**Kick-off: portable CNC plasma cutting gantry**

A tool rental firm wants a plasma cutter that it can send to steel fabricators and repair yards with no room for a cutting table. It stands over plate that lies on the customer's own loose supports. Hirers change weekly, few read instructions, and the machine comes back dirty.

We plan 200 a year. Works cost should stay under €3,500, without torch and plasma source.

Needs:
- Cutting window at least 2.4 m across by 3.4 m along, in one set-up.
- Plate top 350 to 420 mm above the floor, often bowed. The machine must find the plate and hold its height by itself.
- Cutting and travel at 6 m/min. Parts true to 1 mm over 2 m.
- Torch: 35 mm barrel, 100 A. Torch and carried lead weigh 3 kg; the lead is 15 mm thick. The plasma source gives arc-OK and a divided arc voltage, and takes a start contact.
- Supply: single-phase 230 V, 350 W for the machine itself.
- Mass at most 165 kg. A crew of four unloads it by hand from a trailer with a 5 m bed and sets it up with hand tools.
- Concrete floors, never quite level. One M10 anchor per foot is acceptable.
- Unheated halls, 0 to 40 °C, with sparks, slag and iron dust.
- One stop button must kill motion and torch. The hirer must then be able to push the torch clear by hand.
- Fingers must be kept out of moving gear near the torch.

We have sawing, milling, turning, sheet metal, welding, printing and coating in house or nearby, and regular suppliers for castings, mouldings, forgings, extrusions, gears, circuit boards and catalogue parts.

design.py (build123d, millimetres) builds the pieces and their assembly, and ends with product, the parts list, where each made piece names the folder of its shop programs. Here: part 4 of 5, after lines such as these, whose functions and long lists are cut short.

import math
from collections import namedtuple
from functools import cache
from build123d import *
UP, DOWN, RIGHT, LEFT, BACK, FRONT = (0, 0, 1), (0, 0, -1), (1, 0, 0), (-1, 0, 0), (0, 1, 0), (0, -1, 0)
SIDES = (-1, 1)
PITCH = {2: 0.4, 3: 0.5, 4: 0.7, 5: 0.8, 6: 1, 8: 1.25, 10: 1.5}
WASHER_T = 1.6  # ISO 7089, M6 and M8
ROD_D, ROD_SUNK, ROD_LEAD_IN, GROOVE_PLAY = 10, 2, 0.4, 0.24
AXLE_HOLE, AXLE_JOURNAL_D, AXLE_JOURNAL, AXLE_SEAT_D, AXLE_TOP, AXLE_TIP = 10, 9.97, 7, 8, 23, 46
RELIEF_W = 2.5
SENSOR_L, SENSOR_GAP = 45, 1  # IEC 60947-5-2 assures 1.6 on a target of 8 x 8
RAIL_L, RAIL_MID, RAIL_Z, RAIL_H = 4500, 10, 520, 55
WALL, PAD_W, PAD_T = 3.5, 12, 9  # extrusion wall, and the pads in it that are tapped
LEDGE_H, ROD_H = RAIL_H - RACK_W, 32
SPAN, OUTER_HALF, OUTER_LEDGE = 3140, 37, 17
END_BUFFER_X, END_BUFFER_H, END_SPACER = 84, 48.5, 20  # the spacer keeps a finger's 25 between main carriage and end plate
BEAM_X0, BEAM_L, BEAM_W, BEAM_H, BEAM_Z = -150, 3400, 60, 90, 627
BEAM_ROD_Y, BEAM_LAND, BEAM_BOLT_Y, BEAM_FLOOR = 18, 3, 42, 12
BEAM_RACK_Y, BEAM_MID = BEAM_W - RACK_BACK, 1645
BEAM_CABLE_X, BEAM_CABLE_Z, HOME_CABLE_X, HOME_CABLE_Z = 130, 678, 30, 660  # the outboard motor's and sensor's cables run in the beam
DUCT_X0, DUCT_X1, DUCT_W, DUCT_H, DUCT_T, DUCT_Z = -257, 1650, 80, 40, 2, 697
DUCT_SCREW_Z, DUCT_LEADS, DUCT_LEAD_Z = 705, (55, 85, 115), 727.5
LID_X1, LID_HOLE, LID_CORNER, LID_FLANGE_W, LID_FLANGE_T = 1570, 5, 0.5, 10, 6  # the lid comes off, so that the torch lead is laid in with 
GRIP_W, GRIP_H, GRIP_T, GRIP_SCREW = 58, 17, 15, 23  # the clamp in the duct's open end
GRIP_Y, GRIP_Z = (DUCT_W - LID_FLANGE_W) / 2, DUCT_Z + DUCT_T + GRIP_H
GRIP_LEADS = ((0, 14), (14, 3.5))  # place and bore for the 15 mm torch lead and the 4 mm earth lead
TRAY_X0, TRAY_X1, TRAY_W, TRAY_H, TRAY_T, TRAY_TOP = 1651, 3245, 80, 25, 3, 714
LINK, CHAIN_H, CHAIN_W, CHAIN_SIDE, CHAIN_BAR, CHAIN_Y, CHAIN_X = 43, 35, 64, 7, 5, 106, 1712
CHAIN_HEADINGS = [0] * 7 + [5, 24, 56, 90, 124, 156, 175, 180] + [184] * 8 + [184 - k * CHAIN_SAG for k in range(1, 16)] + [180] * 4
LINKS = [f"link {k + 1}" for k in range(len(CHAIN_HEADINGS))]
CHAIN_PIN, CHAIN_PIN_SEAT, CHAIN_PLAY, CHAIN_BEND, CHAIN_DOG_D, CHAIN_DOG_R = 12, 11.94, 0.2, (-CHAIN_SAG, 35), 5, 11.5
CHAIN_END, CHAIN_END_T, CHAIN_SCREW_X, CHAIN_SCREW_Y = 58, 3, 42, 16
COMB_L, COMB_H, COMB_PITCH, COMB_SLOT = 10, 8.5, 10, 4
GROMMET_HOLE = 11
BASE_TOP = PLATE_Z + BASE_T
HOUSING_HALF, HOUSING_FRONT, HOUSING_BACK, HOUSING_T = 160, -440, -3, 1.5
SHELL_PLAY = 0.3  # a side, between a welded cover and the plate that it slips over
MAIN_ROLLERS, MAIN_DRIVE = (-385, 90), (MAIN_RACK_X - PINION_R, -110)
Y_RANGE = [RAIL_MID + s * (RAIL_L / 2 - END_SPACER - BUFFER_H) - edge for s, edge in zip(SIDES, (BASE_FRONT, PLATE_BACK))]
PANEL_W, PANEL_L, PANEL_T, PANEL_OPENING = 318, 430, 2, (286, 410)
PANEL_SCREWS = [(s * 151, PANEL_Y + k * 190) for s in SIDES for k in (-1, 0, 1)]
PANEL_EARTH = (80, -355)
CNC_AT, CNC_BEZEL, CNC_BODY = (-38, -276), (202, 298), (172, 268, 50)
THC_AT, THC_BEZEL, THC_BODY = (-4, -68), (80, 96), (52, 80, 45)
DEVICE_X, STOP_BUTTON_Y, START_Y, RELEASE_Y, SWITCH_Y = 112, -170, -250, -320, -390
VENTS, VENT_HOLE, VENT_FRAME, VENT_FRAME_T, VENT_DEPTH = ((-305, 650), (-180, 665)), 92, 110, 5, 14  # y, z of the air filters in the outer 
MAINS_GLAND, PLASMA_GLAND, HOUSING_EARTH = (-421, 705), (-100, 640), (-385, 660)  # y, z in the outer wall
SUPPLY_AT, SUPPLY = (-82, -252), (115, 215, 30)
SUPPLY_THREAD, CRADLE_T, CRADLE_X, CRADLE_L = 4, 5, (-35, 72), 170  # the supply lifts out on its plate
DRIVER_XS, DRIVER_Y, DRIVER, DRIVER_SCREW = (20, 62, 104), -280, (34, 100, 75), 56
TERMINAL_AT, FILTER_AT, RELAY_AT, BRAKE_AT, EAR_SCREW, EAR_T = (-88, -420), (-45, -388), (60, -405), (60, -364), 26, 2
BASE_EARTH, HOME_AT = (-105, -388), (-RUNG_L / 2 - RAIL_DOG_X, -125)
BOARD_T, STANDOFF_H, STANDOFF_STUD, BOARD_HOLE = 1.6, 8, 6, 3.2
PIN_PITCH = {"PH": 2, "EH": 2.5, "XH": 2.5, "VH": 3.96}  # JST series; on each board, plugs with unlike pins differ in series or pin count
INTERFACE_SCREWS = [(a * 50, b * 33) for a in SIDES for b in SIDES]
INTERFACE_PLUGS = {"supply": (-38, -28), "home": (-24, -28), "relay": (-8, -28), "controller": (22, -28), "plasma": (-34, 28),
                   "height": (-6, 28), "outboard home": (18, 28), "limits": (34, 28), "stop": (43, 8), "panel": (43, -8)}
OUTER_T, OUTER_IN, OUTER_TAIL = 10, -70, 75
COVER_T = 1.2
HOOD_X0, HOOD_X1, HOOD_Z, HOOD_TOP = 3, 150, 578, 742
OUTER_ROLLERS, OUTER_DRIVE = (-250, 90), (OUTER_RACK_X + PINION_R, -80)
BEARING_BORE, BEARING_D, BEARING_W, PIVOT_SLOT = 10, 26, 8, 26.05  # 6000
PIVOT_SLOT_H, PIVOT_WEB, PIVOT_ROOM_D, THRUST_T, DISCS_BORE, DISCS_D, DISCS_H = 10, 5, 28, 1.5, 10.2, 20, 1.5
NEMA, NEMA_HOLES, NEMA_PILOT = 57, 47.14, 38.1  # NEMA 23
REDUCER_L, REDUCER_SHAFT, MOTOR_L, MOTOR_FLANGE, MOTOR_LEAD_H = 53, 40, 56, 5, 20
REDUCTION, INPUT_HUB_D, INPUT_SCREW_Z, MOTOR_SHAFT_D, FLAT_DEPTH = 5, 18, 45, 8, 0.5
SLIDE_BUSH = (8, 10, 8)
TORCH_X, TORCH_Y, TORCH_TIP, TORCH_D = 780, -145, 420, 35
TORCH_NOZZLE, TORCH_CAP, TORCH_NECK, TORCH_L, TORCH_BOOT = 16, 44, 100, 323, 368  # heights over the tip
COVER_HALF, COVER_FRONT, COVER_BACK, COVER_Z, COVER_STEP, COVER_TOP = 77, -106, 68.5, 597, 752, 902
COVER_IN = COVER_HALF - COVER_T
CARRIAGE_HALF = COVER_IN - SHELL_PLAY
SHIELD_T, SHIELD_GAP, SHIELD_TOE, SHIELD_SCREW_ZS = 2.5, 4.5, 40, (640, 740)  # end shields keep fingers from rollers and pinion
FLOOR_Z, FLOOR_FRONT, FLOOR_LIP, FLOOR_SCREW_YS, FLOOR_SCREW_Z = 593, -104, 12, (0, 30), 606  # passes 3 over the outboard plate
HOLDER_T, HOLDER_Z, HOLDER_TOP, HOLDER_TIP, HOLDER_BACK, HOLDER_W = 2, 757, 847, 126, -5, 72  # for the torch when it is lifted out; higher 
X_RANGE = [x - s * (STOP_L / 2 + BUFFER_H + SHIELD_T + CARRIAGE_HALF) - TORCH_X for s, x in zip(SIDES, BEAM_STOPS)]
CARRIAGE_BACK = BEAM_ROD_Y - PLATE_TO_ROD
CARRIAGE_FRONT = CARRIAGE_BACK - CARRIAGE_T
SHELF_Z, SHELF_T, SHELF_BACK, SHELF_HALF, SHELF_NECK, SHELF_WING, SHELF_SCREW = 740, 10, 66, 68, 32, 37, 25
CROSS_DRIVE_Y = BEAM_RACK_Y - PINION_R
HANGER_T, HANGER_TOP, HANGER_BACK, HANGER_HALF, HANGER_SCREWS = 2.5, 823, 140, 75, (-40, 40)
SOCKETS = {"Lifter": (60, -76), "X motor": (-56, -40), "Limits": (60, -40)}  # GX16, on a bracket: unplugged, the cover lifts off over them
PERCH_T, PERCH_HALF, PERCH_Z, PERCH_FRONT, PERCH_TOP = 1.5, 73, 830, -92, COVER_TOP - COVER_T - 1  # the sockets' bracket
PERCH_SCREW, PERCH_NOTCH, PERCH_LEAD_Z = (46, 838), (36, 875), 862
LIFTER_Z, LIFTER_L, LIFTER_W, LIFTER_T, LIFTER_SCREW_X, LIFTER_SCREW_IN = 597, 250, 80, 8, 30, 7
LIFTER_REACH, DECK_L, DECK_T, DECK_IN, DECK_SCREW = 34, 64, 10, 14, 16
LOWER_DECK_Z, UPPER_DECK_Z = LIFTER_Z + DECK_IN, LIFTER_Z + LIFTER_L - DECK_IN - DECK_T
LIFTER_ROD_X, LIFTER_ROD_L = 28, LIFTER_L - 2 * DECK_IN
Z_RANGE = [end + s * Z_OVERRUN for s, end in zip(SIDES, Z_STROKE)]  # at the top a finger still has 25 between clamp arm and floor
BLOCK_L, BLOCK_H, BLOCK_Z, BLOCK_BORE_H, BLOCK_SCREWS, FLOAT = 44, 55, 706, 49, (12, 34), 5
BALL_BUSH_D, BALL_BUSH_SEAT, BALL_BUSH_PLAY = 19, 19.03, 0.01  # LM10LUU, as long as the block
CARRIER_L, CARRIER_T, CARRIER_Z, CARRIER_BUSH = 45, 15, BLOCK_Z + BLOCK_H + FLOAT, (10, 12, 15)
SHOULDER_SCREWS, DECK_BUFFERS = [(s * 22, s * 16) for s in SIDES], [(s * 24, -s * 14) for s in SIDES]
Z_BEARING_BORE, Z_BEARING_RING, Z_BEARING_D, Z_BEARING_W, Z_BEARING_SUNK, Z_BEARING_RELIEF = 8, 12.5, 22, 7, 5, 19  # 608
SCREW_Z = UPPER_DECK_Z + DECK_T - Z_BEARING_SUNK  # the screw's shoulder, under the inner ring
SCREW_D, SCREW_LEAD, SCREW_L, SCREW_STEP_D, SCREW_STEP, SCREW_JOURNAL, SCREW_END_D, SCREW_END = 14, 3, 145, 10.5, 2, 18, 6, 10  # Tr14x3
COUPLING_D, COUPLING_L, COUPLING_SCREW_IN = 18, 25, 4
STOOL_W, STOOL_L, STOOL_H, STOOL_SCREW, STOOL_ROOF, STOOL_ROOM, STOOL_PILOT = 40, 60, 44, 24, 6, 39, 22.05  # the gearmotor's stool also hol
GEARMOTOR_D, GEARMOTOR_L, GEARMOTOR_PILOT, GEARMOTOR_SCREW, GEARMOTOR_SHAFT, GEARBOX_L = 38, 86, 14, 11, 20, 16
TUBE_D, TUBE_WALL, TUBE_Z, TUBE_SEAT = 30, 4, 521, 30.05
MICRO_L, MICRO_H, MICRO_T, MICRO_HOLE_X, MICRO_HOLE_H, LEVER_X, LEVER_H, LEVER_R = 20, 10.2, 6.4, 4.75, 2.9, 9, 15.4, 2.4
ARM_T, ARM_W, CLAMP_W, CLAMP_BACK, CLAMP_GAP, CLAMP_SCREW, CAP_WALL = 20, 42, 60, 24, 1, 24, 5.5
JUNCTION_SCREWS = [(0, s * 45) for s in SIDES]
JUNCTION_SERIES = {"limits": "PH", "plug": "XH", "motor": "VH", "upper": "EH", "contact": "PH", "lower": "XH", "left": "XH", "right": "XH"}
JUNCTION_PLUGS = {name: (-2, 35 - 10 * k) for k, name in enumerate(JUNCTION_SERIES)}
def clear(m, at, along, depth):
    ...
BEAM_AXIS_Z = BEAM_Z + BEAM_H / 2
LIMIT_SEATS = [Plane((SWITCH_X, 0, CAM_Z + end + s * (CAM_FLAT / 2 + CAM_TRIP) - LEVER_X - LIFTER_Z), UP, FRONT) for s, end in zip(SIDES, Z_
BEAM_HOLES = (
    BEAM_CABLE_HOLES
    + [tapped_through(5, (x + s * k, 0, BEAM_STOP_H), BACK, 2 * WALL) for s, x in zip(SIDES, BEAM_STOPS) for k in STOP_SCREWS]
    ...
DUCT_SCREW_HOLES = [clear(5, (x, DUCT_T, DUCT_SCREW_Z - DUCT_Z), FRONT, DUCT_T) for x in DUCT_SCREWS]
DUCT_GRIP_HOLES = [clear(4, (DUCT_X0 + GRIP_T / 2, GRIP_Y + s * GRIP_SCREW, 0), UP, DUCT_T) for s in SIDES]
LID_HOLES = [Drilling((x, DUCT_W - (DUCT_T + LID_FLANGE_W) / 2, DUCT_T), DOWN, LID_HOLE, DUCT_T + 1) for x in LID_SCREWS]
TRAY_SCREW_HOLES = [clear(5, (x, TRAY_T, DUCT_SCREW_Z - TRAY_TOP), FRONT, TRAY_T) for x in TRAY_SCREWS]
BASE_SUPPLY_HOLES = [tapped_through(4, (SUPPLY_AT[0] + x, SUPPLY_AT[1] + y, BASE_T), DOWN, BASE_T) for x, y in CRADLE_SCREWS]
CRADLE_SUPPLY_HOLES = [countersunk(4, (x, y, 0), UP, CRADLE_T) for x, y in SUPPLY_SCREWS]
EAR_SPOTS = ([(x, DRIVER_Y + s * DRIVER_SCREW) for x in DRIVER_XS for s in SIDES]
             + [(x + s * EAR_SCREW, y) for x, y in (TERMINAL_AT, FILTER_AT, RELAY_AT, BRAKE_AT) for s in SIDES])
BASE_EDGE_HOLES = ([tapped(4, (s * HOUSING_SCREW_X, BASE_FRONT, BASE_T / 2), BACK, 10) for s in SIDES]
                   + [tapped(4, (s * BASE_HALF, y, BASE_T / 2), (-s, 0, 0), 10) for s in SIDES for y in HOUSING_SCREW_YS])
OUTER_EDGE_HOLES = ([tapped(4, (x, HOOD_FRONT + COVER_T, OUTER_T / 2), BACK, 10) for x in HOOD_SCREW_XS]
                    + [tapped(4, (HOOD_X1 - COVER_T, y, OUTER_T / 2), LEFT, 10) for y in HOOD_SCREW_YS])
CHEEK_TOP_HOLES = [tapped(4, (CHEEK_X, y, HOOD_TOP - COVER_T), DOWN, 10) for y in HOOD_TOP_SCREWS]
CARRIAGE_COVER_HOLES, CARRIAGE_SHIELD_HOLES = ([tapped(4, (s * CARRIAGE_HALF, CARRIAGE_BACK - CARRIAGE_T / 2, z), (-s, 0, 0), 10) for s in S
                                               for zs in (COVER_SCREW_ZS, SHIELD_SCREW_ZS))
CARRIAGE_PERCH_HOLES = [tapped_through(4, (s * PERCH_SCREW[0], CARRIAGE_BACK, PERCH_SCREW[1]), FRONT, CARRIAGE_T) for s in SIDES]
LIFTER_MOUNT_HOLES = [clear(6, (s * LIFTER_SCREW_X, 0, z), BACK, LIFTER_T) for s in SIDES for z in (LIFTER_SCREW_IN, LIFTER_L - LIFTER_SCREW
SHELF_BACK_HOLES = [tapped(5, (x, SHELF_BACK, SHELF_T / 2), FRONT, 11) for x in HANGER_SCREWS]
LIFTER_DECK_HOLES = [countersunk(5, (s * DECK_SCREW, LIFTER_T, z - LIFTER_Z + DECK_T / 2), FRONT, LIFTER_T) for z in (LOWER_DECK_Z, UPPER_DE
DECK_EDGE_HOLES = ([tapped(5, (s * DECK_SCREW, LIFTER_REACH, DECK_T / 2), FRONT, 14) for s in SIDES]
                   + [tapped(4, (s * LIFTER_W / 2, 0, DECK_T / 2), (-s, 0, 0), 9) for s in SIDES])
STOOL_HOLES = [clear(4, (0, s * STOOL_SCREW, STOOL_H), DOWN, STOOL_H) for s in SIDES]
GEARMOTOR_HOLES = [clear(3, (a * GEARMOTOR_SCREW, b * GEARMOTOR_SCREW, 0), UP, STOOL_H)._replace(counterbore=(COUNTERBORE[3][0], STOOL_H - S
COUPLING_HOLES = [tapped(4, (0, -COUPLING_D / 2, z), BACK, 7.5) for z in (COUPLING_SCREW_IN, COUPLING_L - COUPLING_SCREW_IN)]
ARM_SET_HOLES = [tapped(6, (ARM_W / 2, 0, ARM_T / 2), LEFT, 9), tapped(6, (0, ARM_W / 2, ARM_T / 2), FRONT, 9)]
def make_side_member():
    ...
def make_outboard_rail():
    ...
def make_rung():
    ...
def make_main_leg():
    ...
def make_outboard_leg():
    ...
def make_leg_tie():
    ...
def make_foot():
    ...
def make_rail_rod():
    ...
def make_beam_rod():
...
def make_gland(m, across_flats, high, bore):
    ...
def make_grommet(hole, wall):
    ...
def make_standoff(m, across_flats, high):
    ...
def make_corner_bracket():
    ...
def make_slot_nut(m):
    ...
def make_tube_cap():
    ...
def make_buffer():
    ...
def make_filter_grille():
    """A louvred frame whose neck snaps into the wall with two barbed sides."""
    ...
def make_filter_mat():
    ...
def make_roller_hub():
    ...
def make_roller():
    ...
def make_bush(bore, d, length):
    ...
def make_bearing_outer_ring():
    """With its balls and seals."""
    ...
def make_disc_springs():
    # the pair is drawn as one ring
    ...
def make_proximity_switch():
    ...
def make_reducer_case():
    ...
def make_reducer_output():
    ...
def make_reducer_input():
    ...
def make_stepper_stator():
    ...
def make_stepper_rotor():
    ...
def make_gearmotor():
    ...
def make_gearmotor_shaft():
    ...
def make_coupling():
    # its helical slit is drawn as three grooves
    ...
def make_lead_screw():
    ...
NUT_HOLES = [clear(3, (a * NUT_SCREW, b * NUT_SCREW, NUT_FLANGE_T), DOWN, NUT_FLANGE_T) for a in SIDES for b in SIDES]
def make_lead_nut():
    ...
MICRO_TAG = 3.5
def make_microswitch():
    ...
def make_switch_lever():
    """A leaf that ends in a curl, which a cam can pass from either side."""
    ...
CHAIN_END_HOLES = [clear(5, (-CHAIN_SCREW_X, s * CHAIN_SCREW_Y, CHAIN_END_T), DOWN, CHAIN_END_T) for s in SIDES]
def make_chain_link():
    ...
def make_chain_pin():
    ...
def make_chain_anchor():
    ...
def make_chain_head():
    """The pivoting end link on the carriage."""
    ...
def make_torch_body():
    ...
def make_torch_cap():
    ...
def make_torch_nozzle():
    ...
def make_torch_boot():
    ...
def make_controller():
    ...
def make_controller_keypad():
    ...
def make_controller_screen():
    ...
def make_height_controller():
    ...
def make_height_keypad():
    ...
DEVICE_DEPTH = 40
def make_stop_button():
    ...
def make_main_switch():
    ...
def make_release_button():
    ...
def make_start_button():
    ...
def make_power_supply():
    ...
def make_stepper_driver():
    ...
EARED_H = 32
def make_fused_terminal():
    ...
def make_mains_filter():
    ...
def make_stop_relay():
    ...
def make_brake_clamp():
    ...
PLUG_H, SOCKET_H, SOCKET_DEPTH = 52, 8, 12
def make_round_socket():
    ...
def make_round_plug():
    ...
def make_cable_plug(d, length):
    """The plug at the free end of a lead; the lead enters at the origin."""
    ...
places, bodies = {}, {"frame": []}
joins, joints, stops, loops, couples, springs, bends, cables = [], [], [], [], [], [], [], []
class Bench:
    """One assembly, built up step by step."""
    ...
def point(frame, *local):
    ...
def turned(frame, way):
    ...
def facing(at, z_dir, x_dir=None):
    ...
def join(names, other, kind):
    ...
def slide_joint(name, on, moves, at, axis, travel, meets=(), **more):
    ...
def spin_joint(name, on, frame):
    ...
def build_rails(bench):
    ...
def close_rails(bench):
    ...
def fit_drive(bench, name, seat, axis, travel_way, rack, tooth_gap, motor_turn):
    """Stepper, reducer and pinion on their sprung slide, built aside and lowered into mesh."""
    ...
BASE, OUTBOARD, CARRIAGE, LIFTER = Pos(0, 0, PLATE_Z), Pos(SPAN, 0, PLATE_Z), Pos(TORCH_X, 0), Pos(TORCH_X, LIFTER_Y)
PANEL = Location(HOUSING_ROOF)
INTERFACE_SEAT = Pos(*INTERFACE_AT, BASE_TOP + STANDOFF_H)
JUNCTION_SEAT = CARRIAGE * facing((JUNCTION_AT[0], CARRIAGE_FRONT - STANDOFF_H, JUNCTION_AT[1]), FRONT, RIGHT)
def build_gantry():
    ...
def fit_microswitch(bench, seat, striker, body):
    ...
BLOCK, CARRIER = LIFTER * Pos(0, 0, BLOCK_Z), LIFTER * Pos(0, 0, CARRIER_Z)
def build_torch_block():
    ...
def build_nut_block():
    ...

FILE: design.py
def build_lifter():
    base = Pos(TORCH_X, CARRIAGE_FRONT - LIFTER_T, LIFTER_Z)
    lower, upper, stool = (LIFTER * Pos(0, 0, z) for z in (LOWER_DECK_Z, UPPER_DECK_Z, UPPER_DECK_Z + DECK_T))
    screw = LIFTER * Pos(0, 0, SCREW_Z) * Rot(0, 0, -90)
    coupling, onto_rod = screw * Pos(0, 0, SCREW_JOURNAL), 5 + LIFTER_ROD_X + (ROD_D - LIFTER_W) / 2
    works, head, motor = (Bench("carriage") for _ in range(3))
    deck, = works.put("Lifter bottom plate", lower)
    join(works.put("Tube bush", lower * Pos(0, 0, DECK_T)), deck, "snap")  # also a light press fit
    works.put("Lifter rod", [lower * Pos(s * LIFTER_ROD_X, 0) for s in SIDES])
    works.screws("Set screw M4x5", lower, DECK_EDGE_HOLES[2:], over=onto_rod)
    works.group("torch block", build_torch_block(), UP, SCREW_Z - TUBE_Z + 20)
    works.group("nut block", build_nut_block(), UP, 100)
    works.put("Shoulder screw", [CARRIER * Pos(x, y, CARRIER_T) for x, y in SHOULDER_SCREWS], body="torch")
    works.put("Lead nut", CARRIER * Pos(0, 0, CARRIER_T), travel=SCREW_L + 20, body="lifter")
    works.along("Lead screw", screw, "z screw")
    works.screws("Cap screw M3x12", CARRIER * Pos(0, 0, CARRIER_T), NUT_HOLES, body="lifter")
    deck, = head.put("Lifter top plate", upper)
    join(head.unit({"Screw bearing outer ring": None, "Screw bearing inner ring": "z screw"}, screw)[:1], deck, "press")
    buffers = head.put("Buffer", [upper * Pos(x, y) * Rot(180, 0, 0) for x, y in DECK_BUFFERS])
    works.group("lifter head", head, UP, 60)
    works.screws("Set screw M4x5", upper, DECK_EDGE_HOLES[2:], over=onto_rod)
    works.put("Locknut M8", screw * Pos(0, 0, Z_BEARING_W), body="z screw")
    works.put("Coupling", coupling, body="z screw")
    works.screws("Set screw M4x5", coupling, COUPLING_HOLES[:1], over=5 - FLAT_DEPTH + (SCREW_END_D - COUPLING_D) / 2, body="z screw")
    motor.put("Motor stool", stool)
    motor.unit({"Gearmotor": None, "Gearmotor shaft": "z screw"}, stool * Pos(0, 0, STOOL_H) * Rot(0, 0, -90))
    motor.screws("Cap screw M3x12", stool, GEARMOTOR_HOLES)
    works.group("lifter motor", motor, UP, 60)
    works.screws("Cap screw M4x55", stool, STOOL_HOLES)
    works.screws("Set screw M4x5", coupling, COUPLING_HOLES[1:], over=5 - FLAT_DEPTH + (MOTOR_SHAFT_D - COUPLING_D) / 2, body="z screw")
    bench = Bench("carriage")
    bench.put("Lifter base", base)
    for seat in LIMIT_SEATS:
        fit_microswitch(bench, base * Location(seat), "Limit cam-2", "carriage")
    bench.group("lifter works", works, FRONT, 60)
    bench.screws("Countersunk screw M5x20", base, LIFTER_DECK_HOLES)
    slide_joint("z", "carriage", "lifter", point(CARRIER, 0, 0, 0), UP, Z_RANGE, [["Torch block-1", "Tube bush-1"], ["Nut block-1", buffers[0]]])
    slide_joint("float", "lifter", "torch", point(CARRIER, 0, 0, 0), UP, [0, FLOAT], [["Shoulder screw-1", "Nut block-1"], ["Torch block-1", "Nut block-1"]], holds_by="load")
    spin_joint("z screw", "carriage", screw)
    couples.append({"follows": "z screw", "drive": "z", "ratio": -360 / SCREW_LEAD, "between": ["Lead screw-1", "Lead nut-1"], "unit": True})
    return bench, base


def fit_board(bench, piece, seat, screws):
    bench.put("Standoff", [seat * Pos(x, y, -STANDOFF_H) for x, y in screws])
    bench.put(piece, seat)
    bench.put("Button screw M3x6", [seat * Pos(x, y, BOARD_T) for x, y in screws])


def fit_through_wall(bench, piece, nut, spots, wall):
    bench.put(piece, spots)
    bench.put(nut, [spot * Pos(0, 0, -wall) * Rot(180, 0, 0) for spot in spots], travel=15)


def fit_earth_lug(bench, seat):
    """The washer's teeth bite through paint and anodising."""
    bench.put("Toothed washer M4", seat, travel=15)
    bench.put("Ring lug", seat * Pos(0, 0, TOOTHED_T), travel=15)
    return seat * Pos(0, 0, TOOTHED_T + LUG_T)


def fit_earth_stud(bench, sheet, spot, wall):
    join(bench.put("Earth stud", spot, way=DOWN, travel=15), sheet, "press")  # clinched: its flush, ribbed head is not drawn
    bench.put("Nut M4", fit_earth_lug(bench, spot * Pos(0, 0, wall)), travel=15)


def fit_electrics(bench):
    deck, cradle, supply = Pos(0, 0, BASE_TOP), Pos(*SUPPLY_AT, BASE_TOP), Bench("gantry")
    supply.put("Supply plate", cradle)
    supply.put("Power supply", cradle * Pos(0, 0, CRADLE_T))
    supply.screws("Countersunk screw M4x8", cradle, CRADLE_SUPPLY_HOLES)  # its maker allows 3 of screw in the case
    bench.group("supply", supply, UP, 60)
    bench.screws("Button screw M4x12", BASE, BASE_SUPPLY_HOLES, over=CRADLE_T)
    bench.put("Stepper driver", [deck * Pos(x, DRIVER_Y) for x in DRIVER_XS])
    for piece, at in (("Fused terminal", TERMINAL_AT), ("Mains filter", FILTER_AT), ("Stop relay", RELAY_AT), ("Brake clamp", BRAKE_AT)):
        bench.put(piece, deck * Pos(*at))
    earth = fit_earth_lug(bench, deck * Pos(*BASE_EARTH) * Rot(0, 0, 90))
    bench.put("Button screw M4x8", [deck * Pos(x, y, EAR_T) for x, y in EAR_SPOTS] + [earth])
    fit_board(bench, "Interface board", INTERFACE_SEAT, INTERFACE_SCREWS)


def fit_housing(bench):
    shell = Bench("gantry")
    wrap, = shell.put("Housing", Pos())
    join(shell.put("Housing front", Pos(0, HOUSING_FRONT), way=FRONT) + shell.put("Housing back", Pos(0, HOUSING_BACK), way=BACK), wrap, "weld")  # TIG corner seams
    join(shell.put("Clinch nut M4", [PANEL * Pos(x, y, -HOUSING_T) * Rot(180, 0, 0) for x, y in PANEL_SCREWS], travel=6), wrap, "press")  # clinched: the sheet flows into their undercuts
    fit_earth_stud(shell, wrap, facing((-HOUSING_HALF, *HOUSING_EARTH), RIGHT, DOWN), HOUSING_T)
    fit_through_wall(shell, "Gland M16", "Gland nut M16", [facing((-HOUSING_HALF, *MAINS_GLAND), LEFT, UP)], HOUSING_T)
    fit_through_wall(shell, "Gland M12", "Gland nut M12", [facing((-HOUSING_HALF, *PLASMA_GLAND), LEFT, UP)], HOUSING_T)
    join(shell.put("Housing grommet", [facing((x, HOUSING_BACK - HOUSING_T, z), BACK) for x, z in HOUSING_LEADS]), "Housing back-1", "snap")
    bench.group("housing", shell, UP, 260)
    for spot in VENTS:
        join(bench.unit({"Filter grille": None, "Filter mat": None}, facing((-HOUSING_HALF, *spot), LEFT, UP))[:1], wrap, "snap")
    bench.screws("Button screw M4x8", BASE, BASE_EDGE_HOLES[:2], over=HOUSING_T)
    bench.screws("Button screw M4x8", BASE, BASE_EDGE_HOLES[2:], over=HOUSING_T + SHELL_PLAY)

    panel, face = Bench("gantry"), PANEL * Pos(0, 0, PANEL_T)
    sheet, = panel.put("Panel", PANEL)
    fit_earth_stud(panel, sheet, face * facing((*PANEL_EARTH, 0), DOWN, FRONT), PANEL_T)
    panel.unit({"Controller": None, "Controller keypad": None, "Controller screen": None}, face * Pos(*CNC_AT))
    panel.unit({"Height controller": None, "Height keypad": None}, face * Pos(*THC_AT))
    panel.put("Button screw M4x8", [PANEL * Pos(x, y) * Rot(180, 0, 0) for x, y in PANEL_UNIT_SCREWS])
    for piece, y in (("Emergency stop button", STOP_BUTTON_Y), ("Start button", START_Y), ("Release button", RELEASE_Y), ("Main switch", SWITCH_Y)):
        fit_through_wall(panel, piece, "Panel ring nut", [face * Pos(DEVICE_X, y)], PANEL_T)
    bench.group("panel", panel, turned(PANEL, UP), 80)
    bench.put("Button screw M4x8", [face * Pos(x, y) for x, y in PANEL_SCREWS])


def fit_outboard_cover(bench):
    shell = Bench("gantry")
    wrap, = shell.put("Outboard cover", Pos(SPAN, 0))
    join(shell.put("Outboard cover end", Pos(SPAN + HOOD_X1 - COVER_T, 0), way=RIGHT), wrap, "weld")  # TIG corner seam
    bench.group("outboard cover", shell, UP, 180)
    bench.screws("Button screw M4x8", OUTBOARD, OUTER_EDGE_HOLES, over=COVER_T)
    bench.screws("Button screw M4x8", Pos(SPAN, 0), CHEEK_TOP_HOLES, over=COVER_T)


def fit_chain(gantry, carriage):
    duct, tray = Pos(0, BEAM_W, DUCT_Z), Pos(0, BEAM_W, TRAY_TOP)
    trunk = Bench("gantry")
    tube, = trunk.put("Cable duct", duct)
    join(trunk.put("Duct grommet", [facing((x, BEAM_W + DUCT_T, DUCT_LEAD_Z), FRONT) for x in DUCT_LEADS]), tube, "snap")
    gantry.group("duct", trunk, BACK, 60)
    gantry.screws("Button screw M5x12", duct, DUCT_SCREW_HOLES)
    gantry.put("Lead clamp bottom", facing((DUCT_X0 + GRIP_T, BEAM_W + GRIP_Y, GRIP_Z), LEFT, BACK), way=FRONT)
    gantry.put("Lead clamp top", facing((DUCT_X0, BEAM_W + GRIP_Y, GRIP_Z), RIGHT, BACK), way=BACK)
    gantry.screws("Button screw M4x30", duct, DUCT_GRIP_HOLES)
    gantry.put("Duct lid", duct * Pos(0, 0, DUCT_H - DUCT_T), way=BACK, travel=DUCT_W + 10)
    gantry.screws("Button screw M4x8", duct * Pos(0, 0, DUCT_H - DUCT_T), LID_HOLES)
    gantry.put("Chain tray", tray, way=BACK)
    gantry.screws("Button screw M5x12", tray, TRAY_SCREW_HOLES)
    hanger = Bench("carriage")
    bracket, = hanger.put("Chain bracket", CARRIAGE)
    fit_earth_stud(hanger, bracket, CARRIAGE * Pos(*HANGER_EARTH, HANGER_TOP - HANGER_T), HANGER_T)
    carriage.group("chain bracket", hanger, BACK, 60)
    carriage.screws("Button screw M5x12", CARRIAGE * Pos(0, 0, SHELF_Z), SHELF_BACK_HOLES, over=HANGER_T)
    # The chain is bought made up, and its bars snap open for the cables; here it goes in link by link
    pins = chain_pins()
    anchor, head = Pos(CHAIN_X, CHAIN_Y, TRAY_TOP), Pos(pins[-1][0], CHAIN_Y, HANGER_TOP)
    gantry.put("Chain anchor", anchor, way=BACK, travel=100)
    for name, before, (x, z), heading, bend in zip(LINKS, ["gantry", *LINKS], pins, CHAIN_HEADINGS, chain_bends()):
        gantry.snap_on("Chain link", Pos(x, CHAIN_Y, z) * Rot(0, -heading, 0), name)
        joints.append({"name": name, "type": "hinge", "on": before, "moves": name, "at": (x, CHAIN_Y, z), "axis": FRONT,
                       "range": [CHAIN_BEND[0] - bend if before in LINKS else 0, CHAIN_BEND[1] - bend], "limp": True})
    carriage.snap_on("Chain head", head)
    for s in SIDES:
        row = [gantry.copy("Chain pin", facing((x, CHAIN_Y + s * CHAIN_W / 2, z), (0, s, 0)), body) for body, (x, z) in zip(["gantry", *LINKS], pins)]
        gantry.steps.append({"put": row, "from": (0, s, 0), "travel": CHAIN_SIDE + 1})
        joins.extend([pin, f"Chain link-{k}" if k else "Chain anchor-1", "press"] for k, pin in enumerate(row))
    loops.append({"between": [LINKS[-1], "carriage"], "at": (pins[-1][0], CHAIN_Y, pins[-1][1]), "axis": FRONT})
    for bench, end, seat in ((gantry, anchor, TRAY_T), (carriage, head, HANGER_T)):
        bench.screws("Button screw M5x16", end, CHAIN_END_HOLES)
        bench.put("Locknut M5", [end * Pos(*h.at[:2], -seat) * Rot(180, 0, 0) for h in CHAIN_END_HOLES], travel=12)


SOCKET_SEATS = {name: CARRIAGE * Pos(x, y, PERCH_TOP) for name, (x, y) in SOCKETS.items()}


def fit_sockets(bench):
    perch = Bench("carriage")
    bracket, = perch.put("Socket bracket", CARRIAGE)
    join(perch.put("Housing grommet", CARRIAGE * facing((SOCKETS["X motor"][0], CARRIAGE_BACK, PERCH_LEAD_Z), BACK)), bracket, "snap")
    for name, seat in SOCKET_SEATS.items():
        fit_through_wall(perch, f"{name} socket", "Socket nut", [seat], PERCH_T)
    bench.group("sockets", perch, UP, 140)
    bench.screws("Button screw M4x8", CARRIAGE, CARRIAGE_PERCH_HOLES, over=PERCH_T)


def fit_torch_cover(bench):
    shell = Bench("carriage")
    wrap, = shell.put("Torch cover", CARRIAGE)
    join(shell.put("Torch cover side", CARRIAGE * Pos(-COVER_HALF, 0), way=LEFT) + shell.put("Torch cover side", CARRIAGE * Pos(COVER_IN, 0), way=RIGHT), wrap, "weld")  # TIG corner seams
    bench.group("torch cover", shell, UP, 380)
    bench.screws("Button screw M4x8", CARRIAGE, CARRIAGE_COVER_HOLES[:2], over=COVER_T + SHELL_PLAY)
    bench.put("Torch holder", CARRIAGE, way=RIGHT)
    bench.screws("Button screw M4x12", CARRIAGE, CARRIAGE_COVER_HOLES[2:], over=COVER_T + SHELL_PLAY + HOLDER_T)
    for name, seat in SOCKET_SEATS.items():
        bench.put(f"{name} plug", seat)


def fit_carriage_floor(bench):
    tray, spots = Bench("carriage"), [(s, y) for s in SIDES for y in FLOOR_SCREW_YS]
    sheet, = tray.put("Carriage floor", CARRIAGE)
    join(tray.put("Clinch nut M4", [CARRIAGE * facing((s * (FLOOR_HALF - COVER_T), y, FLOOR_SCREW_Z), (-s, 0, 0)) for s, y in spots], travel=6), sheet, "press")
    bench.group("carriage floor", tray, DOWN, 110)
    bench.screws("Button screw M4x8", CARRIAGE, [clear(4, (s * (CARRIAGE_HALF + SHIELD_T), y, FLOOR_SCREW_Z), (-s, 0, 0), SHIELD_T) for s, y in spots])


def fit_torch(bench):
    arm, cap = LIFTER * Pos(0, 0, TUBE_Z), Pos(TORCH_X, TORCH_Y, TUBE_Z)
    bench.put("Clamp arm", arm, way=DOWN)
    bench.screws("Set screw M6x6", arm, ARM_SET_HOLES)
    join(bench.put("Tube cap", arm, way=DOWN), "Lifter tube-1", "press")
    bench.unit({"Torch body": None, "Torch cap": None, "Torch nozzle": None, "Torch boot": None}, Pos(TORCH_X, TORCH_Y, TORCH_TIP), way=FRONT)
    bench.put("Clamp cap", cap, way=FRONT)
    bench.put("Clamp lever", [cap * facing((s * CLAMP_SCREW, -TORCH_D / 2 - CAP_WALL, ARM_T / 2), FRONT, UP) for s in SIDES])


def build_machine():
    frame, gantry, carriage, torch = (Bench(body) for body in ("frame", "gantry", "carriage", "torch"))
    gantry.steps = carriage.steps = torch.steps = frame.steps
    slide_joint("y", "frame", "gantry", (0, 0, RAIL_Z + ROD_H), BACK, Y_RANGE)
    slide_joint("x", "gantry", "carriage", (TORCH_X, BEAM_ROD_Y, BEAM_AXIS_Z), RIGHT, X_RANGE)
    build_rails(frame)
    bridge = build_gantry()
    fit_electrics(bridge)
    frame.group("gantry", bridge, FRONT, RAIL_L / 2 + 200)
    close_rails(frame)
    fit_drive(gantry, "main", Pos(*MAIN_DRIVE, BASE_TOP), "y", BACK, "Rack-2", (0, RAIL_MID, 0), 180)
    fit_drive(gantry, "outboard", OUTBOARD * Pos(*OUTER_DRIVE, OUTER_T) * Rot(0, 0, 180), "y", BACK, "Rack-5", (SPAN, RAIL_MID, 0), 180)
    fit_drive(carriage, "cross", CARRIAGE * Pos(0, CROSS_DRIVE_Y, SHELF_Z + SHELF_T) * Rot(0, 0, 90), "x", RIGHT, "Rack-7", (BEAM_MID, 0, 0), 0)
    lifter, base = build_lifter()
    carriage.group("lifter", lifter, FRONT, 60)
    carriage.screws("Cap screw M6x16", base, LIFTER_MOUNT_HOLES)
    fit_board(carriage, "Lifter board", JUNCTION_SEAT, JUNCTION_SCREWS)
    fit_sockets(carriage)
    fit_housing(gantry)
    fit_outboard_cover(gantry)
    fit_chain(gantry, carriage)
    fit_torch_cover(carriage)
    fit_carriage_floor(carriage)
    fit_torch(torch)
    lay_cables(gantry)
    return frame.steps


# ======== Cables
def run(body, d, *corners):
    """A stretch of cable on one body: straight between the corners, and bent at each on 3.5 diameters."""
    spots = [Vector(c) for c in corners]
    ways = [(b - a).normalized() for a, b in zip(spots, spots[1:])]
    marks = [(spots[0], ways[0])]
    for spot, arrive, leave in zip(spots[1:], ways, ways[1:]):
        reach = max(3.5 * d * math.tan(math.radians(arrive.get_angle(leave)) / 2), d)
        marks += [(spot - arrive * reach, arrive), (spot + leave * reach, leave)]
    marks.append((spots[-1], ways[-1]))
    return [[body, [round(v, 2) for v in at], [round(v, 4) for v in way]] for at, way in marks]


def slack(body, *spots):
    """A stretch that hangs freely through the spots."""
    return [[body, spot] for spot in spots]


def cable(d, *stretches, finish="black rubber"):
    cables.append({"d": d, "finish": finish, "through": [mark for stretch in stretches for mark in stretch]})


def wire(d, a, b, z, *via, finish="grey plastic"):
    """A wire in the housing between two upright terminals, crossing over at the height z."""
    cable(d, run("gantry", d, a, (*a[:2], z), *[(*v, z) for v in via], (*b[:2], z), b), finish=finish)


def in_chain(lane, d):
    """A stretch from the comb on the beam through the links to the comb on the carriage."""
    pins, y, back = chain_pins(), CHAIN_Y + lane, CHAIN_END - COMB_L / 2
    return [["gantry", (CHAIN_X - back, y, TRAY_TOP + COMB_H + d / 2), RIGHT],
            *[[body, (round(x, 1), y, round(z, 1))] for body, (x, z) in zip([*LINKS, "carriage"], pins)],
            ["carriage", (round(pins[-1][0] - back, 1), y, HANGER_TOP + COMB_H + d / 2), LEFT]]

def lay_cables(bench):
    def at(piece, number, *local):
        return point(places[piece][number - 1], *local)

    def socket(name, pin=0):
        return point(INTERFACE_SEAT * Pos(PIN_PITCH["XH"] * pin, 0), *INTERFACE_PLUGS[name], BOARD_T)

    def junction(name, out=0, pin=0):
        return point(JUNCTION_SEAT * Pos(PIN_PITCH[JUNCTION_SERIES[name]] * pin, 0), *JUNCTION_PLUGS[name], BOARD_T + out)

    def supply(pole):
        return at("Power supply", 1, 10 * pole, 8 - SUPPLY[1] / 2, SUPPLY[2] - 12)

    def case(piece, side, y=0):
        return at(piece, 1, 12 * side, y, EARED_H)

    def device(piece, y=0, x=0):
        return at(piece, 1, x, y, -DEVICE_DEPTH)

    def driver(number, y):
        return at("Stepper driver", number, 0, y, DRIVER[2])

    def motor(number, out=0):
        return at("Stepper stator", number, 0, NEMA / 2 + 4 + out, MOTOR_LEAD_H)

    def lug(number, out=0):
        return at("Ring lug", number, LUG_L + out, 0, 2.5)

    def tag(number, x, out=0):
        return at("Microswitch", number, x, -MICRO_TAG - out, MICRO_T / 2)

    def sensor(number, out=0):
        return at("Limit sensor", number, 0, 0, SENSOR_L + out)

    def carried(x, y, z):
        return TORCH_X + x, y, z

    def under(name):
        return at(f"{name} socket", 1, 0, 0, -SOCKET_DEPTH)

    def into(name):
        return [["carriage", at(f"{name} plug", 1, 0, 0, PLUG_H), DOWN]]

    def floor_plug(piece, spot, way):
        # The leads trail 8 m over the floor; they are drawn short, with their plugs on the gantry's body
        bench.put(piece, facing(spot, way, UP), way=RIGHT)
        return [["gantry", spot, [-v for v in way]]]

    # Mains and earth
    brown, green, red = "brown plastic", "green plastic", "red plastic"
    cores = {-1: red, 1: "blue plastic"}
    inlet = case("Fused terminal", -1)
    cable(8, floor_plug("Mains plug", (-430, -330, 18), LEFT), slack("gantry", (-330, -350, 8), (-225, -410, 50), (-195, -421, 250), (-200, -421, 480)),
          run("gantry", 8, (-212, MAINS_GLAND[0], 640), (-212, *MAINS_GLAND), (-124, *MAINS_GLAND), (-124, MAINS_GLAND[0], 664), inlet))
    wire(4, case("Fused terminal", 1), device("Main switch", -5), 665, finish=brown)
    wire(4, device("Main switch", 5), case("Mains filter", 1), 650, finish=brown)
    wire(4, case("Mains filter", -1), supply(-4), 645, finish=brown)
    earth = case("Fused terminal", -1, 6)
    wire(2.5, earth, supply(-3), 638, finish=green)
    cable(2.5, run("gantry", 2.5, lug(1), lug(1, 10), (*lug(1, 10)[:2], 634), (*earth[:2], 634), earth), finish=green)
    cable(2.5, run("gantry", 2.5, lug(2), lug(2, 10), (*earth[:2], 634), earth), finish=green)
    cable(2.5, run("gantry", 2.5, lug(3), lug(3, 10), (*lug(3, 10)[:2], 672), (*earth[:2], 672), earth), finish=green)

    # 24 V and signals in the housing
    wire(5, supply(4), case("Stop relay", -1, 6), 658, finish=red)
    wire(3, supply(2), socket("supply"), 640, finish=red)
    wire(3, case("Stop relay", -1, -6), socket("relay"), 640, (-12, -365))
    for s in SIDES:
        wire(2.5, case("Stop relay", 1, 11 * s), case("Brake clamp", s), 636 + 2 * s, finish=cores[s])
    for number in (1, 2, 3):
        wire(4, case("Stop relay", 1, 12 - 6 * number), driver(number, 10), 682, finish=red)
        wire(3, at("Controller", 1, 0, -20 - 8 * number, -CNC_BODY[2]), driver(number, -26), 688)
    wire(5, at("Controller", 1, -10, 115, -CNC_BODY[2]), socket("controller"), 660)
    wire(4, at("Height controller", 1, 0, 0, -THC_BODY[2]), socket("height"), 670)
    for piece, block, plug, pins, z in (("Emergency stop button", -4, "stop", (-2, 0), 695), ("Emergency stop button", 4, "stop", (1, 2), 692), ("Start button", -4, "panel", (-2.5, -1.5), 686),
                                        ("Start button", 4, "panel", (-0.5, 0.5), 678), ("Release button", 0, "panel", (1.5, 2.5), 674)):
        for s, pin in zip(SIDES, pins):
            start, end = device(piece, 4 * s, block), socket(plug, pin)
            wire(2, start, end, z, (end[0], start[1]), finish=cores[s])
    wire(3, sensor(3), socket("home"), 635)
    arc = socket("plasma")
    cable(5, floor_plug("Plasma plug", (-440, -200, 10), LEFT), slack("gantry", (-350, -170, 5), (-290, -110, 60), (-285, -100, 300), (-275, -100, 520), (-240, -100, 615)),
          run("gantry", 5, (-190, *PLASMA_GLAND), (arc[0], *PLASMA_GLAND), (*arc[:2], PLASMA_GLAND[1]), arc))

    # The two rail motors; the outboard one and its home sensor are fed through the beam
    start = driver(2, 35)
    cable(6, run("gantry", 6, start, (*start[:2], 700), (*motor(1, 62)[:2], 700), motor(1, 30), motor(1)))
    start = driver(1, 35)
    cable(6, run("gantry", 6, start, (*start[:2], 695), (BEAM_CABLE_X, -205, 695), (BEAM_CABLE_X, -100, BEAM_CABLE_Z), (BEAM_CABLE_X, BEAM_W / 2, BEAM_CABLE_Z),
                 (motor(2)[0], BEAM_W / 2, BEAM_CABLE_Z), motor(2)))
    start, end = socket("outboard home"), sensor(4)
    wire(3, start, end, HOME_CABLE_Z, (HOME_CABLE_X, start[1]), (HOME_CABLE_X, BEAM_W / 2), (end[0], BEAM_W / 2))

    # Through duct and chain to the torch carriage
    def to_carriage(d, lane, x, *corners):
        return run("gantry", d, *corners, (x, CHAIN_Y + lane, corners[-1][2]), (LID_X1 - 20, CHAIN_Y + lane, corners[-1][2])) + in_chain(lane, d)

    def in_clamp(number):
        return [(x, BEAM_W + GRIP_Y + GRIP_LEADS[number][0], GRIP_Z) for x in (DUCT_X0 - 5, DUCT_X0 + 50)]

    lifter_x, motor_x, limits_x = DUCT_LEADS
    start = at("Height controller", 1, THC_BODY[0] / 2, 0, -38)
    cable(5, to_carriage(5, -21, lifter_x, start, (lifter_x, start[1], DUCT_LEAD_Z)),
          slack("carriage", carried(-65, 85, 843), carried(-102, 83, 895), carried(-112, 60, 960), carried(-55, 0, 996), carried(25, -55, 996)), into("Lifter"))
    start = driver(3, 35)
    cable(6, to_carriage(6, -14, motor_x, start, (*start[:2], DUCT_LEAD_Z), (motor_x, -150, DUCT_LEAD_Z)),
          slack("carriage", carried(-72, 92, 841), carried(-122, 88, 875), carried(-142, 55, 930), carried(-118, 5, 978), carried(-80, -28, 985)), into("X motor"))
    start = socket("limits")
    cable(4, to_carriage(4, -7, limits_x, start, (*start[:2], 650), (limits_x, -28, 650), (limits_x, -28, DUCT_LEAD_Z)),
          slack("carriage", carried(-56, 99, 844), carried(-64, 98, 885), carried(-25, 88, 930), carried(32, 50, 968), carried(56, -10, 984)), into("Limits"))
    bench.put("Ring lug", Pos(-470, 20))
    cable(4, [["gantry", lug(5), RIGHT]], slack("gantry", (-390, 40, 4), (-320, 110, 90), (-275, 126, 330), (-335, 122, 560), (-320, 112, 680)),
          to_carriage(4, 20, 0, *in_clamp(1)), [["carriage", lug(4), LEFT]])
    # The torch lead swings round the outside of the cover in a free loop, which takes up the lifter's stroke
    cable(15, floor_plug("Torch connector", (-450, -90, 22), LEFT), slack("gantry", (-340, -62, 18), (-275, 25, 85), (-310, 92, 270), (-395, 98, 490), (-365, 95, 660)),
          to_carriage(15, 6, 0, *in_clamp(0)), slack("carriage", carried(-130, 112, 848), carried(-235, 70, 880), carried(-275, -20, 900)),
          slack("torch", carried(-200, -118, 900), carried(-75, TORCH_Y, 875)), [["torch", at("Torch boot", 1, 0, 0, TORCH_BOOT), DOWN]])

    # Under the torch cover
    for name, plug, out in (("Lifter", "plug", 48), ("Limits", "limits", 18)):
        cable(4, run("carriage", 4, under(name), (*under(name)[:2], 870), junction(plug, out), junction(plug)))
    x, y, _ = under("X motor")
    cable(6, run("carriage", 6, under("X motor"), (x, y, PERCH_LEAD_Z), (x, 5, PERCH_LEAD_Z), (x, *motor(3)[1:]), motor(3)))
    for s in SIDES:
        motor_pin, upper, lower, contact = ((junction(name, 0, s / 2), junction(name, out, s / 2)) for name, out in (("motor", 32 - 3 * s), ("upper", 17), ("lower", 17), ("contact", 22)))
        end = at("Gearmotor", 1, -3 * s, GEARMOTOR_D / 2 - 0.3, GEARBOX_L + 2)
        cable(2, run("carriage", 2, *motor_pin, carried(34, *end[1:]), end), finish=cores[s])
        cable(1.5, run("carriage", 1.5, *upper, carried(45, -44, tag(3, 8 * s)[2]), tag(3, 8 * s, 19), tag(3, 8 * s)), finish=cores[s])
        cable(1.5, run("carriage", 1.5, *lower, carried(48 - s, -44, 715), tag(2, 8 * s, 21 - 2 * s), tag(2, 8 * s)), finish=cores[s])
        cable(1.5, run("carriage", 1.5, *contact, carried(66 + s, -72, 770), carried(66 + s, -72, 750)),
              run("torch", 1.5, carried(47 - s, -96, 700), carried(47 + s, *tag(1, 8 * s)[1:]), tag(1, 8 * s)), finish=cores[s])
    cable(3, run("carriage", 3, sensor(1), sensor(1, 50), junction("left", 71), junction("left")))
    cable(3, run("carriage", 3, sensor(2), sensor(2, 13), junction("right", 34), junction("right")))


def traverse(start, end, seconds):
    """A straight move between two places (links rolled, y). The chain lays down one link for two pitches of X, and two pins of its bend settle by themselves."""
    (k0, y0), (k1, y1) = start, end
    way, steps = 1 if k1 > k0 else -1, []
    for k in range(k0 + way, k1 + way, way):
        bend = CHAIN_HEADINGS.count(0) + min(k, k - way)
        pins = {link: b - a for n, (link, a, b) in enumerate(zip(LINKS, chain_bends(), chain_bends(k))) if n - bend not in (2, 6)}
        steps.append({"move": {"x": 2 * LINK * k, "y": y0 + (y1 - y0) * (k - k0) / (k1 - k0), **pins}, "seconds": seconds / abs(k1 - k0), "steady": True})
    return steps


if __name__ == "__main__":
    order = build_machine()

    def copies(piece, shape):
        return [spot * shape for spot in places[piece]]

    assembly = Compound(children=[
        *copies("Side member", make_side_member()),  # Side member
        *copies("Rung", make_rung()),  # Rung
        *copies("Outboard rail", make_outboard_rail()),  # Outboard rail
        *copies("Main leg", make_main_leg()),  # Main leg
        *copies("Outboard leg", make_outboard_leg()),  # Outboard leg
        *copies("Leg tie", make_leg_tie()),  # Leg tie
        *copies("Foot", make_foot()),  # Foot
        *copies("Rail rod", make_rail_rod()),  # Rail rod
        *copies("Rack", make_rack()),  # Rack
        *copies("Main end plate", make_main_end_plate()),  # Main end plate
        *copies("Outboard end plate", make_outboard_end_plate()),  # Outboard end plate
        *copies("Rail stop", make_rail_stop()),  # Rail stop
        *copies("Limit dog", make_limit_dog()),  # Limit dog
        *copies("Beam", make_beam()),  # Beam
        *copies("Beam rod", make_beam_rod()),  # Beam rod
        *copies("Beam end plate", make_beam_end_plate()),  # Beam end plate
        *copies("Cable duct", make_cable_duct()),  # Cable duct
        *copies("Duct lid", make_duct_lid()),  # Duct lid
        *copies("Lead clamp top", make_lead_clamp_top()),  # Lead clamp top
        *copies("Lead clamp bottom", make_lead_clamp_bottom()),  # Lead clamp bottom
        *copies("Chain tray", make_chain_tray()),  # Chain tray
        *copies("Bracket top", make_bracket_top()),  # Bracket top
        *copies("Bracket leg", make_bracket_leg()),  # Bracket leg
        *copies("Pivot block", make_pivot_block()),  # Pivot block
        *copies("Pivot pin", make_pivot_pin()),  # Pivot pin
        *copies("Slide pad", make_slide_pad()),  # Slide pad
        *copies("Fixed axle", make_fixed_axle()),  # Fixed axle
        *copies("Eccentric axle", make_eccentric_axle()),  # Eccentric axle
        *copies("Wiper holder", make_wiper_holder()),  # Wiper holder
        *copies("Wiper felt", make_wiper_felt()),  # Wiper felt
        *copies("Drive frame", make_drive_frame()),  # Drive frame
        *copies("Motor slide", make_motor_slide()),  # Motor slide
        *copies("Guide shaft", make_guide_shaft()),  # Guide shaft
        *copies("Mesh spring", make_mesh_spring()),  # Mesh spring
        *copies("Pinion", make_pinion()),  # Pinion
        *copies("Pinion guard", make_pinion_guard()),  # Pinion guard
        *copies("Base plate", make_base_plate()),  # Base plate
        *copies("Supply plate", make_supply_plate()),  # Supply plate
        *copies("Stop block", make_stop_block()),  # Stop block
        *copies("Housing", make_housing()),  # Housing
        *copies("Housing front", make_housing_front()),  # Housing front
        *copies("Housing back", make_housing_back()),  # Housing back
        *copies("Panel", make_panel()),  # Panel
        *copies("Interface board", make_interface_board()),  # Interface board
        *copies("Outboard plate", make_outboard_plate()),  # Outboard plate
        *copies("Outboard cheek", make_outboard_cheek()),  # Outboard cheek
        *copies("Outboard cover", make_outboard_cover()),  # Outboard cover
        *copies("Outboard cover end", make_outboard_cover_end()),  # Outboard cover end
        *copies("Carriage plate", make_carriage_plate()),  # Carriage plate
        *copies("End shield", make_end_shield()),  # End shield
        *copies("Carriage floor", make_carriage_floor()),  # Carriage floor
        *copies("Motor shelf", make_motor_shelf()),  # Motor shelf
        *copies("Chain bracket", make_chain_bracket()),  # Chain bracket
        *copies("Socket bracket", make_socket_bracket()),  # Socket bracket
        *copies("Torch cover", make_torch_cover()),  # Torch cover
        *copies("Torch cover side", make_torch_cover_side()),  # Torch cover side
        *copies("Torch holder", make_torch_holder()),  # Torch holder
        *copies("Lifter board", make_lifter_board()),  # Lifter board
        *copies("Lifter base", make_lifter_base()),  # Lifter base
        *copies("Lifter top plate", make_lifter_top_plate()),  # Lifter top plate
        *copies("Lifter bottom plate", make_lifter_bottom_plate()),  # Lifter bottom plate
        *copies("Lifter rod", make_lifter_rod()),  # Lifter rod
        *copies("Nut block", make_nut_block()),  # Nut block
        *copies("Torch block", make_torch_block()),  # Torch block
        *copies("Limit cam", make_limit_cam()),  # Limit cam
        *copies("Motor stool", make_motor_stool()),  # Motor stool
        *copies("Lifter tube", make_lifter_tube()),  # Lifter tube
        *copies("Tube bush", make_tube_bush()),  # Tube bush
        *copies("Clamp arm", make_clamp_arm()),  # Clamp arm
        *copies("Clamp cap", make_clamp_cap()),  # Clamp cap
        *copies("Corner bracket", make_corner_bracket()),  # Corner bracket
        *copies("Slot nut M8", make_slot_nut(8)),  # Slot nut M8
        *copies("Slot nut M6", make_slot_nut(6)),  # Slot nut M6
        *copies("Tube cap", make_tube_cap()),  # Tube cap
        *copies("Buffer", make_buffer()),  # Buffer
        *copies("Buffer spacer", make_standoff(4, 8, END_SPACER)),  # Buffer spacer
        *copies("Filter grille", make_filter_grille()),  # Filter grille
        *copies("Filter mat", make_filter_mat()),  # Filter mat
        *copies("Roller hub", make_roller_hub()),  # Roller hub
        *copies("Roller", make_roller()),  # Roller
        *copies("Slide bush", make_bush(*SLIDE_BUSH)),  # Slide bush
        *copies("Block bush", make_bush(*CARRIER_BUSH)),  # Block bush
        *copies("Ball bushing", sleeve(ROD_D + BALL_BUSH_PLAY, BALL_BUSH_D, BLOCK_H)),  # Ball bushing
        *copies("Thrust washer", sleeve(DISCS_BORE, DISCS_D, THRUST_T)),  # Thrust washer
        *copies("Disc springs", make_disc_springs()),  # Disc springs
        *copies("Pivot bearing", sleeve(BEARING_BORE, BEARING_D, BEARING_W)),  # Pivot bearing
        *copies("Screw bearing inner ring", sleeve(Z_BEARING_BORE, Z_BEARING_RING, Z_BEARING_W)),  # Screw bearing inner ring
        *copies("Screw bearing outer ring", make_bearing_outer_ring()),  # Screw bearing outer ring
        *copies("Reducer case", make_reducer_case()),  # Reducer case
        *copies("Reducer output", make_reducer_output()),  # Reducer output
        *copies("Reducer input", make_reducer_input()),  # Reducer input
        *copies("Stepper stator", make_stepper_stator()),  # Stepper stator
        *copies("Stepper rotor", make_stepper_rotor()),  # Stepper rotor
        *copies("Gearmotor", make_gearmotor()),  # Gearmotor
        *copies("Gearmotor shaft", make_gearmotor_shaft()),  # Gearmotor shaft
        *copies("Coupling", make_coupling()),  # Coupling
        *copies("Lead screw", make_lead_screw()),  # Lead screw
        *copies("Lead nut", make_lead_nut()),  # Lead nut
        *copies("Chain link", make_chain_link()),  # Chain link
        *copies("Chain pin", make_chain_pin()),  # Chain pin
        *copies("Chain anchor", make_chain_anchor()),  # Chain anchor
        *copies("Chain head", make_chain_head()),  # Chain head
        *copies("Torch body", make_torch_body()),  # Torch body
        *copies("Torch cap", make_torch_cap()),  # Torch cap
        *copies("Torch nozzle", make_torch_nozzle()),  # Torch nozzle
        *copies("Torch boot", make_torch_boot()),  # Torch boot
        *copies("Controller", make_controller()),  # Controller
        *copies("Controller keypad", make_controller_keypad()),  # Controller keypad
        *copies("Controller screen", make_controller_screen()),  # Controller screen
        *copies("Height controller", make_height_controller()),  # Height controller
        *copies("Height keypad", make_height_keypad()),  # Height keypad
        *copies("Emergency stop button", make_stop_button()),  # Emergency stop button
        *copies("Main switch", make_main_switch()),  # Main switch
        *copies("Release button", make_release_button()),  # Release button
        *copies("Start button", make_start_button()),  # Start button
        *copies("Panel ring nut", make_nut(22, 27, 5)),  # Panel ring nut
        *copies("Power supply", make_power_supply()),  # Power supply
        *copies("Stepper driver", make_stepper_driver()),  # Stepper driver
        *copies("Fused terminal", make_fused_terminal()),  # Fused terminal
        *copies("Mains filter", make_mains_filter()),  # Mains filter
        *copies("Stop relay", make_stop_relay()),  # Stop relay
        *copies("Brake clamp", make_brake_clamp()),  # Brake clamp
        *copies("Limit sensor", make_proximity_switch()),  # Limit sensor
        *copies("Microswitch", make_microswitch()),  # Microswitch
        *copies("Switch lever", make_switch_lever()),  # Switch lever
        *copies("Lifter socket", make_round_socket()),  # Lifter socket
        *copies("Lifter plug", make_round_plug()),  # Lifter plug
        *copies("X motor socket", make_round_socket()),  # X motor socket
        *copies("X motor plug", make_round_plug()),  # X motor plug
        *copies("Limits socket", make_round_socket()),  # Limits socket
        *copies("Limits plug", make_round_plug()),  # Limits plug
        *copies("Socket nut", make_nut(16, 19, 3)),  # Socket nut
        *copies("Mains plug", make_cable_plug(36, 65)),  # Mains plug
        *copies("Plasma plug", make_cable_plug(20, 52)),  # Plasma plug
        *copies("Torch connector", make_cable_plug(44, 95)),  # Torch connector
        *copies("Ring lug", make_ring_lug()),  # Ring lug
        *copies("Gland M16", make_gland(16, 19, 25, 8.4)),  # Gland M16
        *copies("Gland M12", make_gland(12, 15, 22, 6.4)),  # Gland M12
        *copies("Gland nut M16", make_nut(16, 20, 4)),  # Gland nut M16
        *copies("Gland nut M12", make_nut(12, 15, 4)),  # Gland nut M12
        *copies("Housing grommet", make_grommet(GROMMET_HOLE, HOUSING_T)),  # Housing grommet
        *copies("Beam grommet", make_grommet(GROMMET_HOLE, WALL)),  # Beam grommet
        *copies("Duct grommet", make_grommet(GROMMET_HOLE, DUCT_T)),  # Duct grommet
        *copies("Standoff", make_standoff(3, 5.5, STANDOFF_H)),  # Standoff
        *copies("Clinch nut M4", make_clinch_nut()),  # Clinch nut M4
        *copies("Earth stud", make_earth_stud()),  # Earth stud
        *copies("Dowel 6x20", make_dowel(6, 20)),  # Dowel 6x20
        *copies("Washer M8", sleeve(8.4, 16, WASHER_T)),  # Washer M8
        *copies("Toothed washer M4", sleeve(4.3, 8, TOOTHED_T)),  # Toothed washer M4
        *copies("Locknut M8", make_nut(8, 13, 6.8, collar=2.4)),  # Locknut M8
        *copies("Sensor nut", make_nut(8, 13, 4)),  # Sensor nut
        *copies("Locknut M5", make_nut(5, 8, 4.7, collar=1.5)),  # Locknut M5
        *copies("Nut M4", make_nut(4, 7, 3.2)),  # Nut M4
        *copies("Button screw M3x6", make_button_screw(3, 6)),  # Button screw M3x6
        *copies("Button screw M4x8", make_button_screw(4, 8)),  # Button screw M4x8
        *copies("Button screw M4x12", make_button_screw(4, 12)),  # Button screw M4x12
        *copies("Button screw M4x16", make_button_screw(4, 16)),  # Button screw M4x16
        *copies("Button screw M4x30", make_button_screw(4, 30)),  # Button screw M4x30
        *copies("Button screw M5x12", make_button_screw(5, 12)),  # Button screw M5x12
        *copies("Button screw M5x16", make_button_screw(5, 16)),  # Button screw M5x16
        *copies("Button screw M6x20", make_button_screw(6, 20)),  # Button screw M6x20
        *copies("Cap screw M2x10", make_cap_screw(2, 10)),  # Cap screw M2x10
        *copies("Cap screw M3x12", make_cap_screw(3, 12)),  # Cap screw M3x12
        *copies("Cap screw M4x55", make_cap_screw(4, 55)),  # Cap screw M4x55
        *copies("Cap screw M5x16", make_cap_screw(5, 16)),  # Cap screw M5x16
        *copies("Cap screw M5x20", make_cap_screw(5, 20)),  # Cap screw M5x20
        *copies("Cap screw M5x25", make_cap_screw(5, 25)),  # Cap screw M5x25
        *copies("Cap screw M6x12", make_cap_screw(6, 12)),  # Cap screw M6x12
        *copies("Cap screw M6x16", make_cap_screw(6, 16)),  # Cap screw M6x16
        *copies("Clamp lever", make_clamp_lever()),  # Clamp lever
        *copies("Cap screw M8x16", make_cap_screw(8, 16)),  # Cap screw M8x16
        *copies("Cap screw M8x25", make_cap_screw(8, 25)),  # Cap screw M8x25
        *copies("Countersunk screw M3x12", make_countersunk_screw(3, 12)),  # Countersunk screw M3x12
        *copies("Countersunk screw M3x16", make_countersunk_screw(3, 16)),  # Countersunk screw M3x16
        *copies("Countersunk screw M4x8", make_countersunk_screw(4, 8)),  # Countersunk screw M4x8
        *copies("Countersunk screw M5x20", make_countersunk_screw(5, 20)),  # Countersunk screw M5x20
        *copies("Shoulder screw", make_shoulder_screw()),  # Shoulder screw
        *copies("Set screw M4x5", make_set_screw(4, 5)),  # Set screw M4x5
        *copies("Set screw M6x6", make_set_screw(6, 6)),  # Set screw M6x6
    ])

    def made(folder, material, finish, holes=(), studs=()):
        threads = [thread(h.tap, h.at, tuple(Vector(h.at) + Vector(h.along) * h.thread), pitch=h.pitch) for h in holes if h.tap]
        return {"folder": folder, "material": material, "finish": finish, **({"threads": [*threads, *studs]} if threads or studs else {})}

    def bought(name, finish, material, grams, *threads, **more):
        return {"bought": name, "finish": finish, "material": material, "grams": grams, **({"threads": threads} if threads else {}), **more}

    def thread(d, start, end, male=False, pitch=None):
        return {"male": male, "d": d, "pitch": pitch or PITCH[d], "from": start, "to": end}

    def taps(d, spots, z0, z1, **more):
        return [thread(d, (x, y, z0), (x, y, z1), **more) for x, y in spots]

    def axle_threads(throw):
        return taps(8, CENTRE, AXLE_JOURNAL + RELIEF_W, AXLE_TOP, male=True) + taps(8, [(throw, 0)], -AXLE_SEAT_END - RELIEF_W, -AXLE_TIP, male=True)

    EXTRUDED, PLATE, SHEET, MILD = "aluminium 6063-T6", "aluminium 6061-T6", "steel DC01", "mild steel S235"
    TURNED, ALLOY, SHAFTING = "free-cutting steel 11SMnPb30", "alloy steel 42CrMo4", "hardened shaft steel"
    SILVER, BLACK, RED, ZINC, BLACKENED = "aluminium", "black anodised aluminium", "#9c2a22 paint", "zinc steel", "blackened steel"
    ROLLER = "SG25 grooved track roller bearing 8x30x14, 2RS"
    STEPPER = "NEMA 23 stepper motor 57 x 56, 1.2 N m, 3 A"
    REDUCER = "planetary reducer 57 mm, 5:1, input hub with set screw, keyed 12 mm shaft"
    GEARMOTOR = "DC gear motor 24 V 20 W, 3000 rpm, 6:1, with suppression capacitors"
    SCREW_SET = "Tr14x3 lead screw with fixed-bearing end and bronze flange nut"
    MICROSWITCH = "lever microswitch SS-5GL13, 5 A limit switch"
    TORCH = "plasma machine torch, 35 mm barrel, 100 A"
    CONTROLLER = "CNC cutting controller, 7 inch, 24 V 15 W"
    HEIGHT_UNIT = "arc voltage height controller with lifter motor driver, 24 V 3 A"
    AIR_FILTER = "snap-in vent filter for a 92 x 92 cut-out, IP54"
    CENTRE = [(0, 0)]
    BARREL = taps(22, CENTRE, 0, -14, male=True, pitch=1)
    SOCKET_THREADS = taps(16, CENTRE, 0, -8, male=True, pitch=1) + taps(16, CENTRE, 2, SOCKET_H, male=True, pitch=1)
    PLUG_RING = taps(16, CENTRE, 3, SOCKET_H, pitch=1)

    product = {
        "name": "Portable CNC plasma cutting gantry",
        "yearly": 200,
        "pieces": {
            "Side member": made("side_member", EXTRUDED, SILVER),
            "Rung": made("rung", EXTRUDED, SILVER),
            "Outboard rail": made("outboard_rail", EXTRUDED, SILVER),
            "Main leg": made("main_leg", EXTRUDED, SILVER),
            "Outboard leg": made("outboard_leg", EXTRUDED, SILVER),
            "Leg tie": made("leg_tie", EXTRUDED, SILVER),
            "Foot": made("foot", "structural steel S355", ZINC),
            "Rail rod": made("rail_rod", SHAFTING, "chrome"),
            "Rack": made("rack", "steel C45", BLACKENED),
            "Main end plate": made("main_end_plate", PLATE, SILVER),
            "Outboard end plate": made("outboard_end_plate", PLATE, SILVER),
            "Rail stop": made("rail_stop", PLATE, SILVER),
            "Limit dog": made("limit_dog", MILD, ZINC),
            "Beam": made("beam", EXTRUDED, SILVER, [h for h in BEAM_HOLES if h.tap == 10]),
            "Beam rod": made("beam_rod", SHAFTING, "chrome"),
            "Beam end plate": made("beam_end_plate", PLATE, SILVER),
            "Cable duct": made("cable_duct", EXTRUDED, "black paint"),
            "Duct lid": made("duct_lid", EXTRUDED, "black paint"),
            "Lead clamp top": made("lead_clamp_top", "acetal (POM)", "black plastic"),
            "Lead clamp bottom": made("lead_clamp_bottom", "acetal (POM)", "black plastic"),
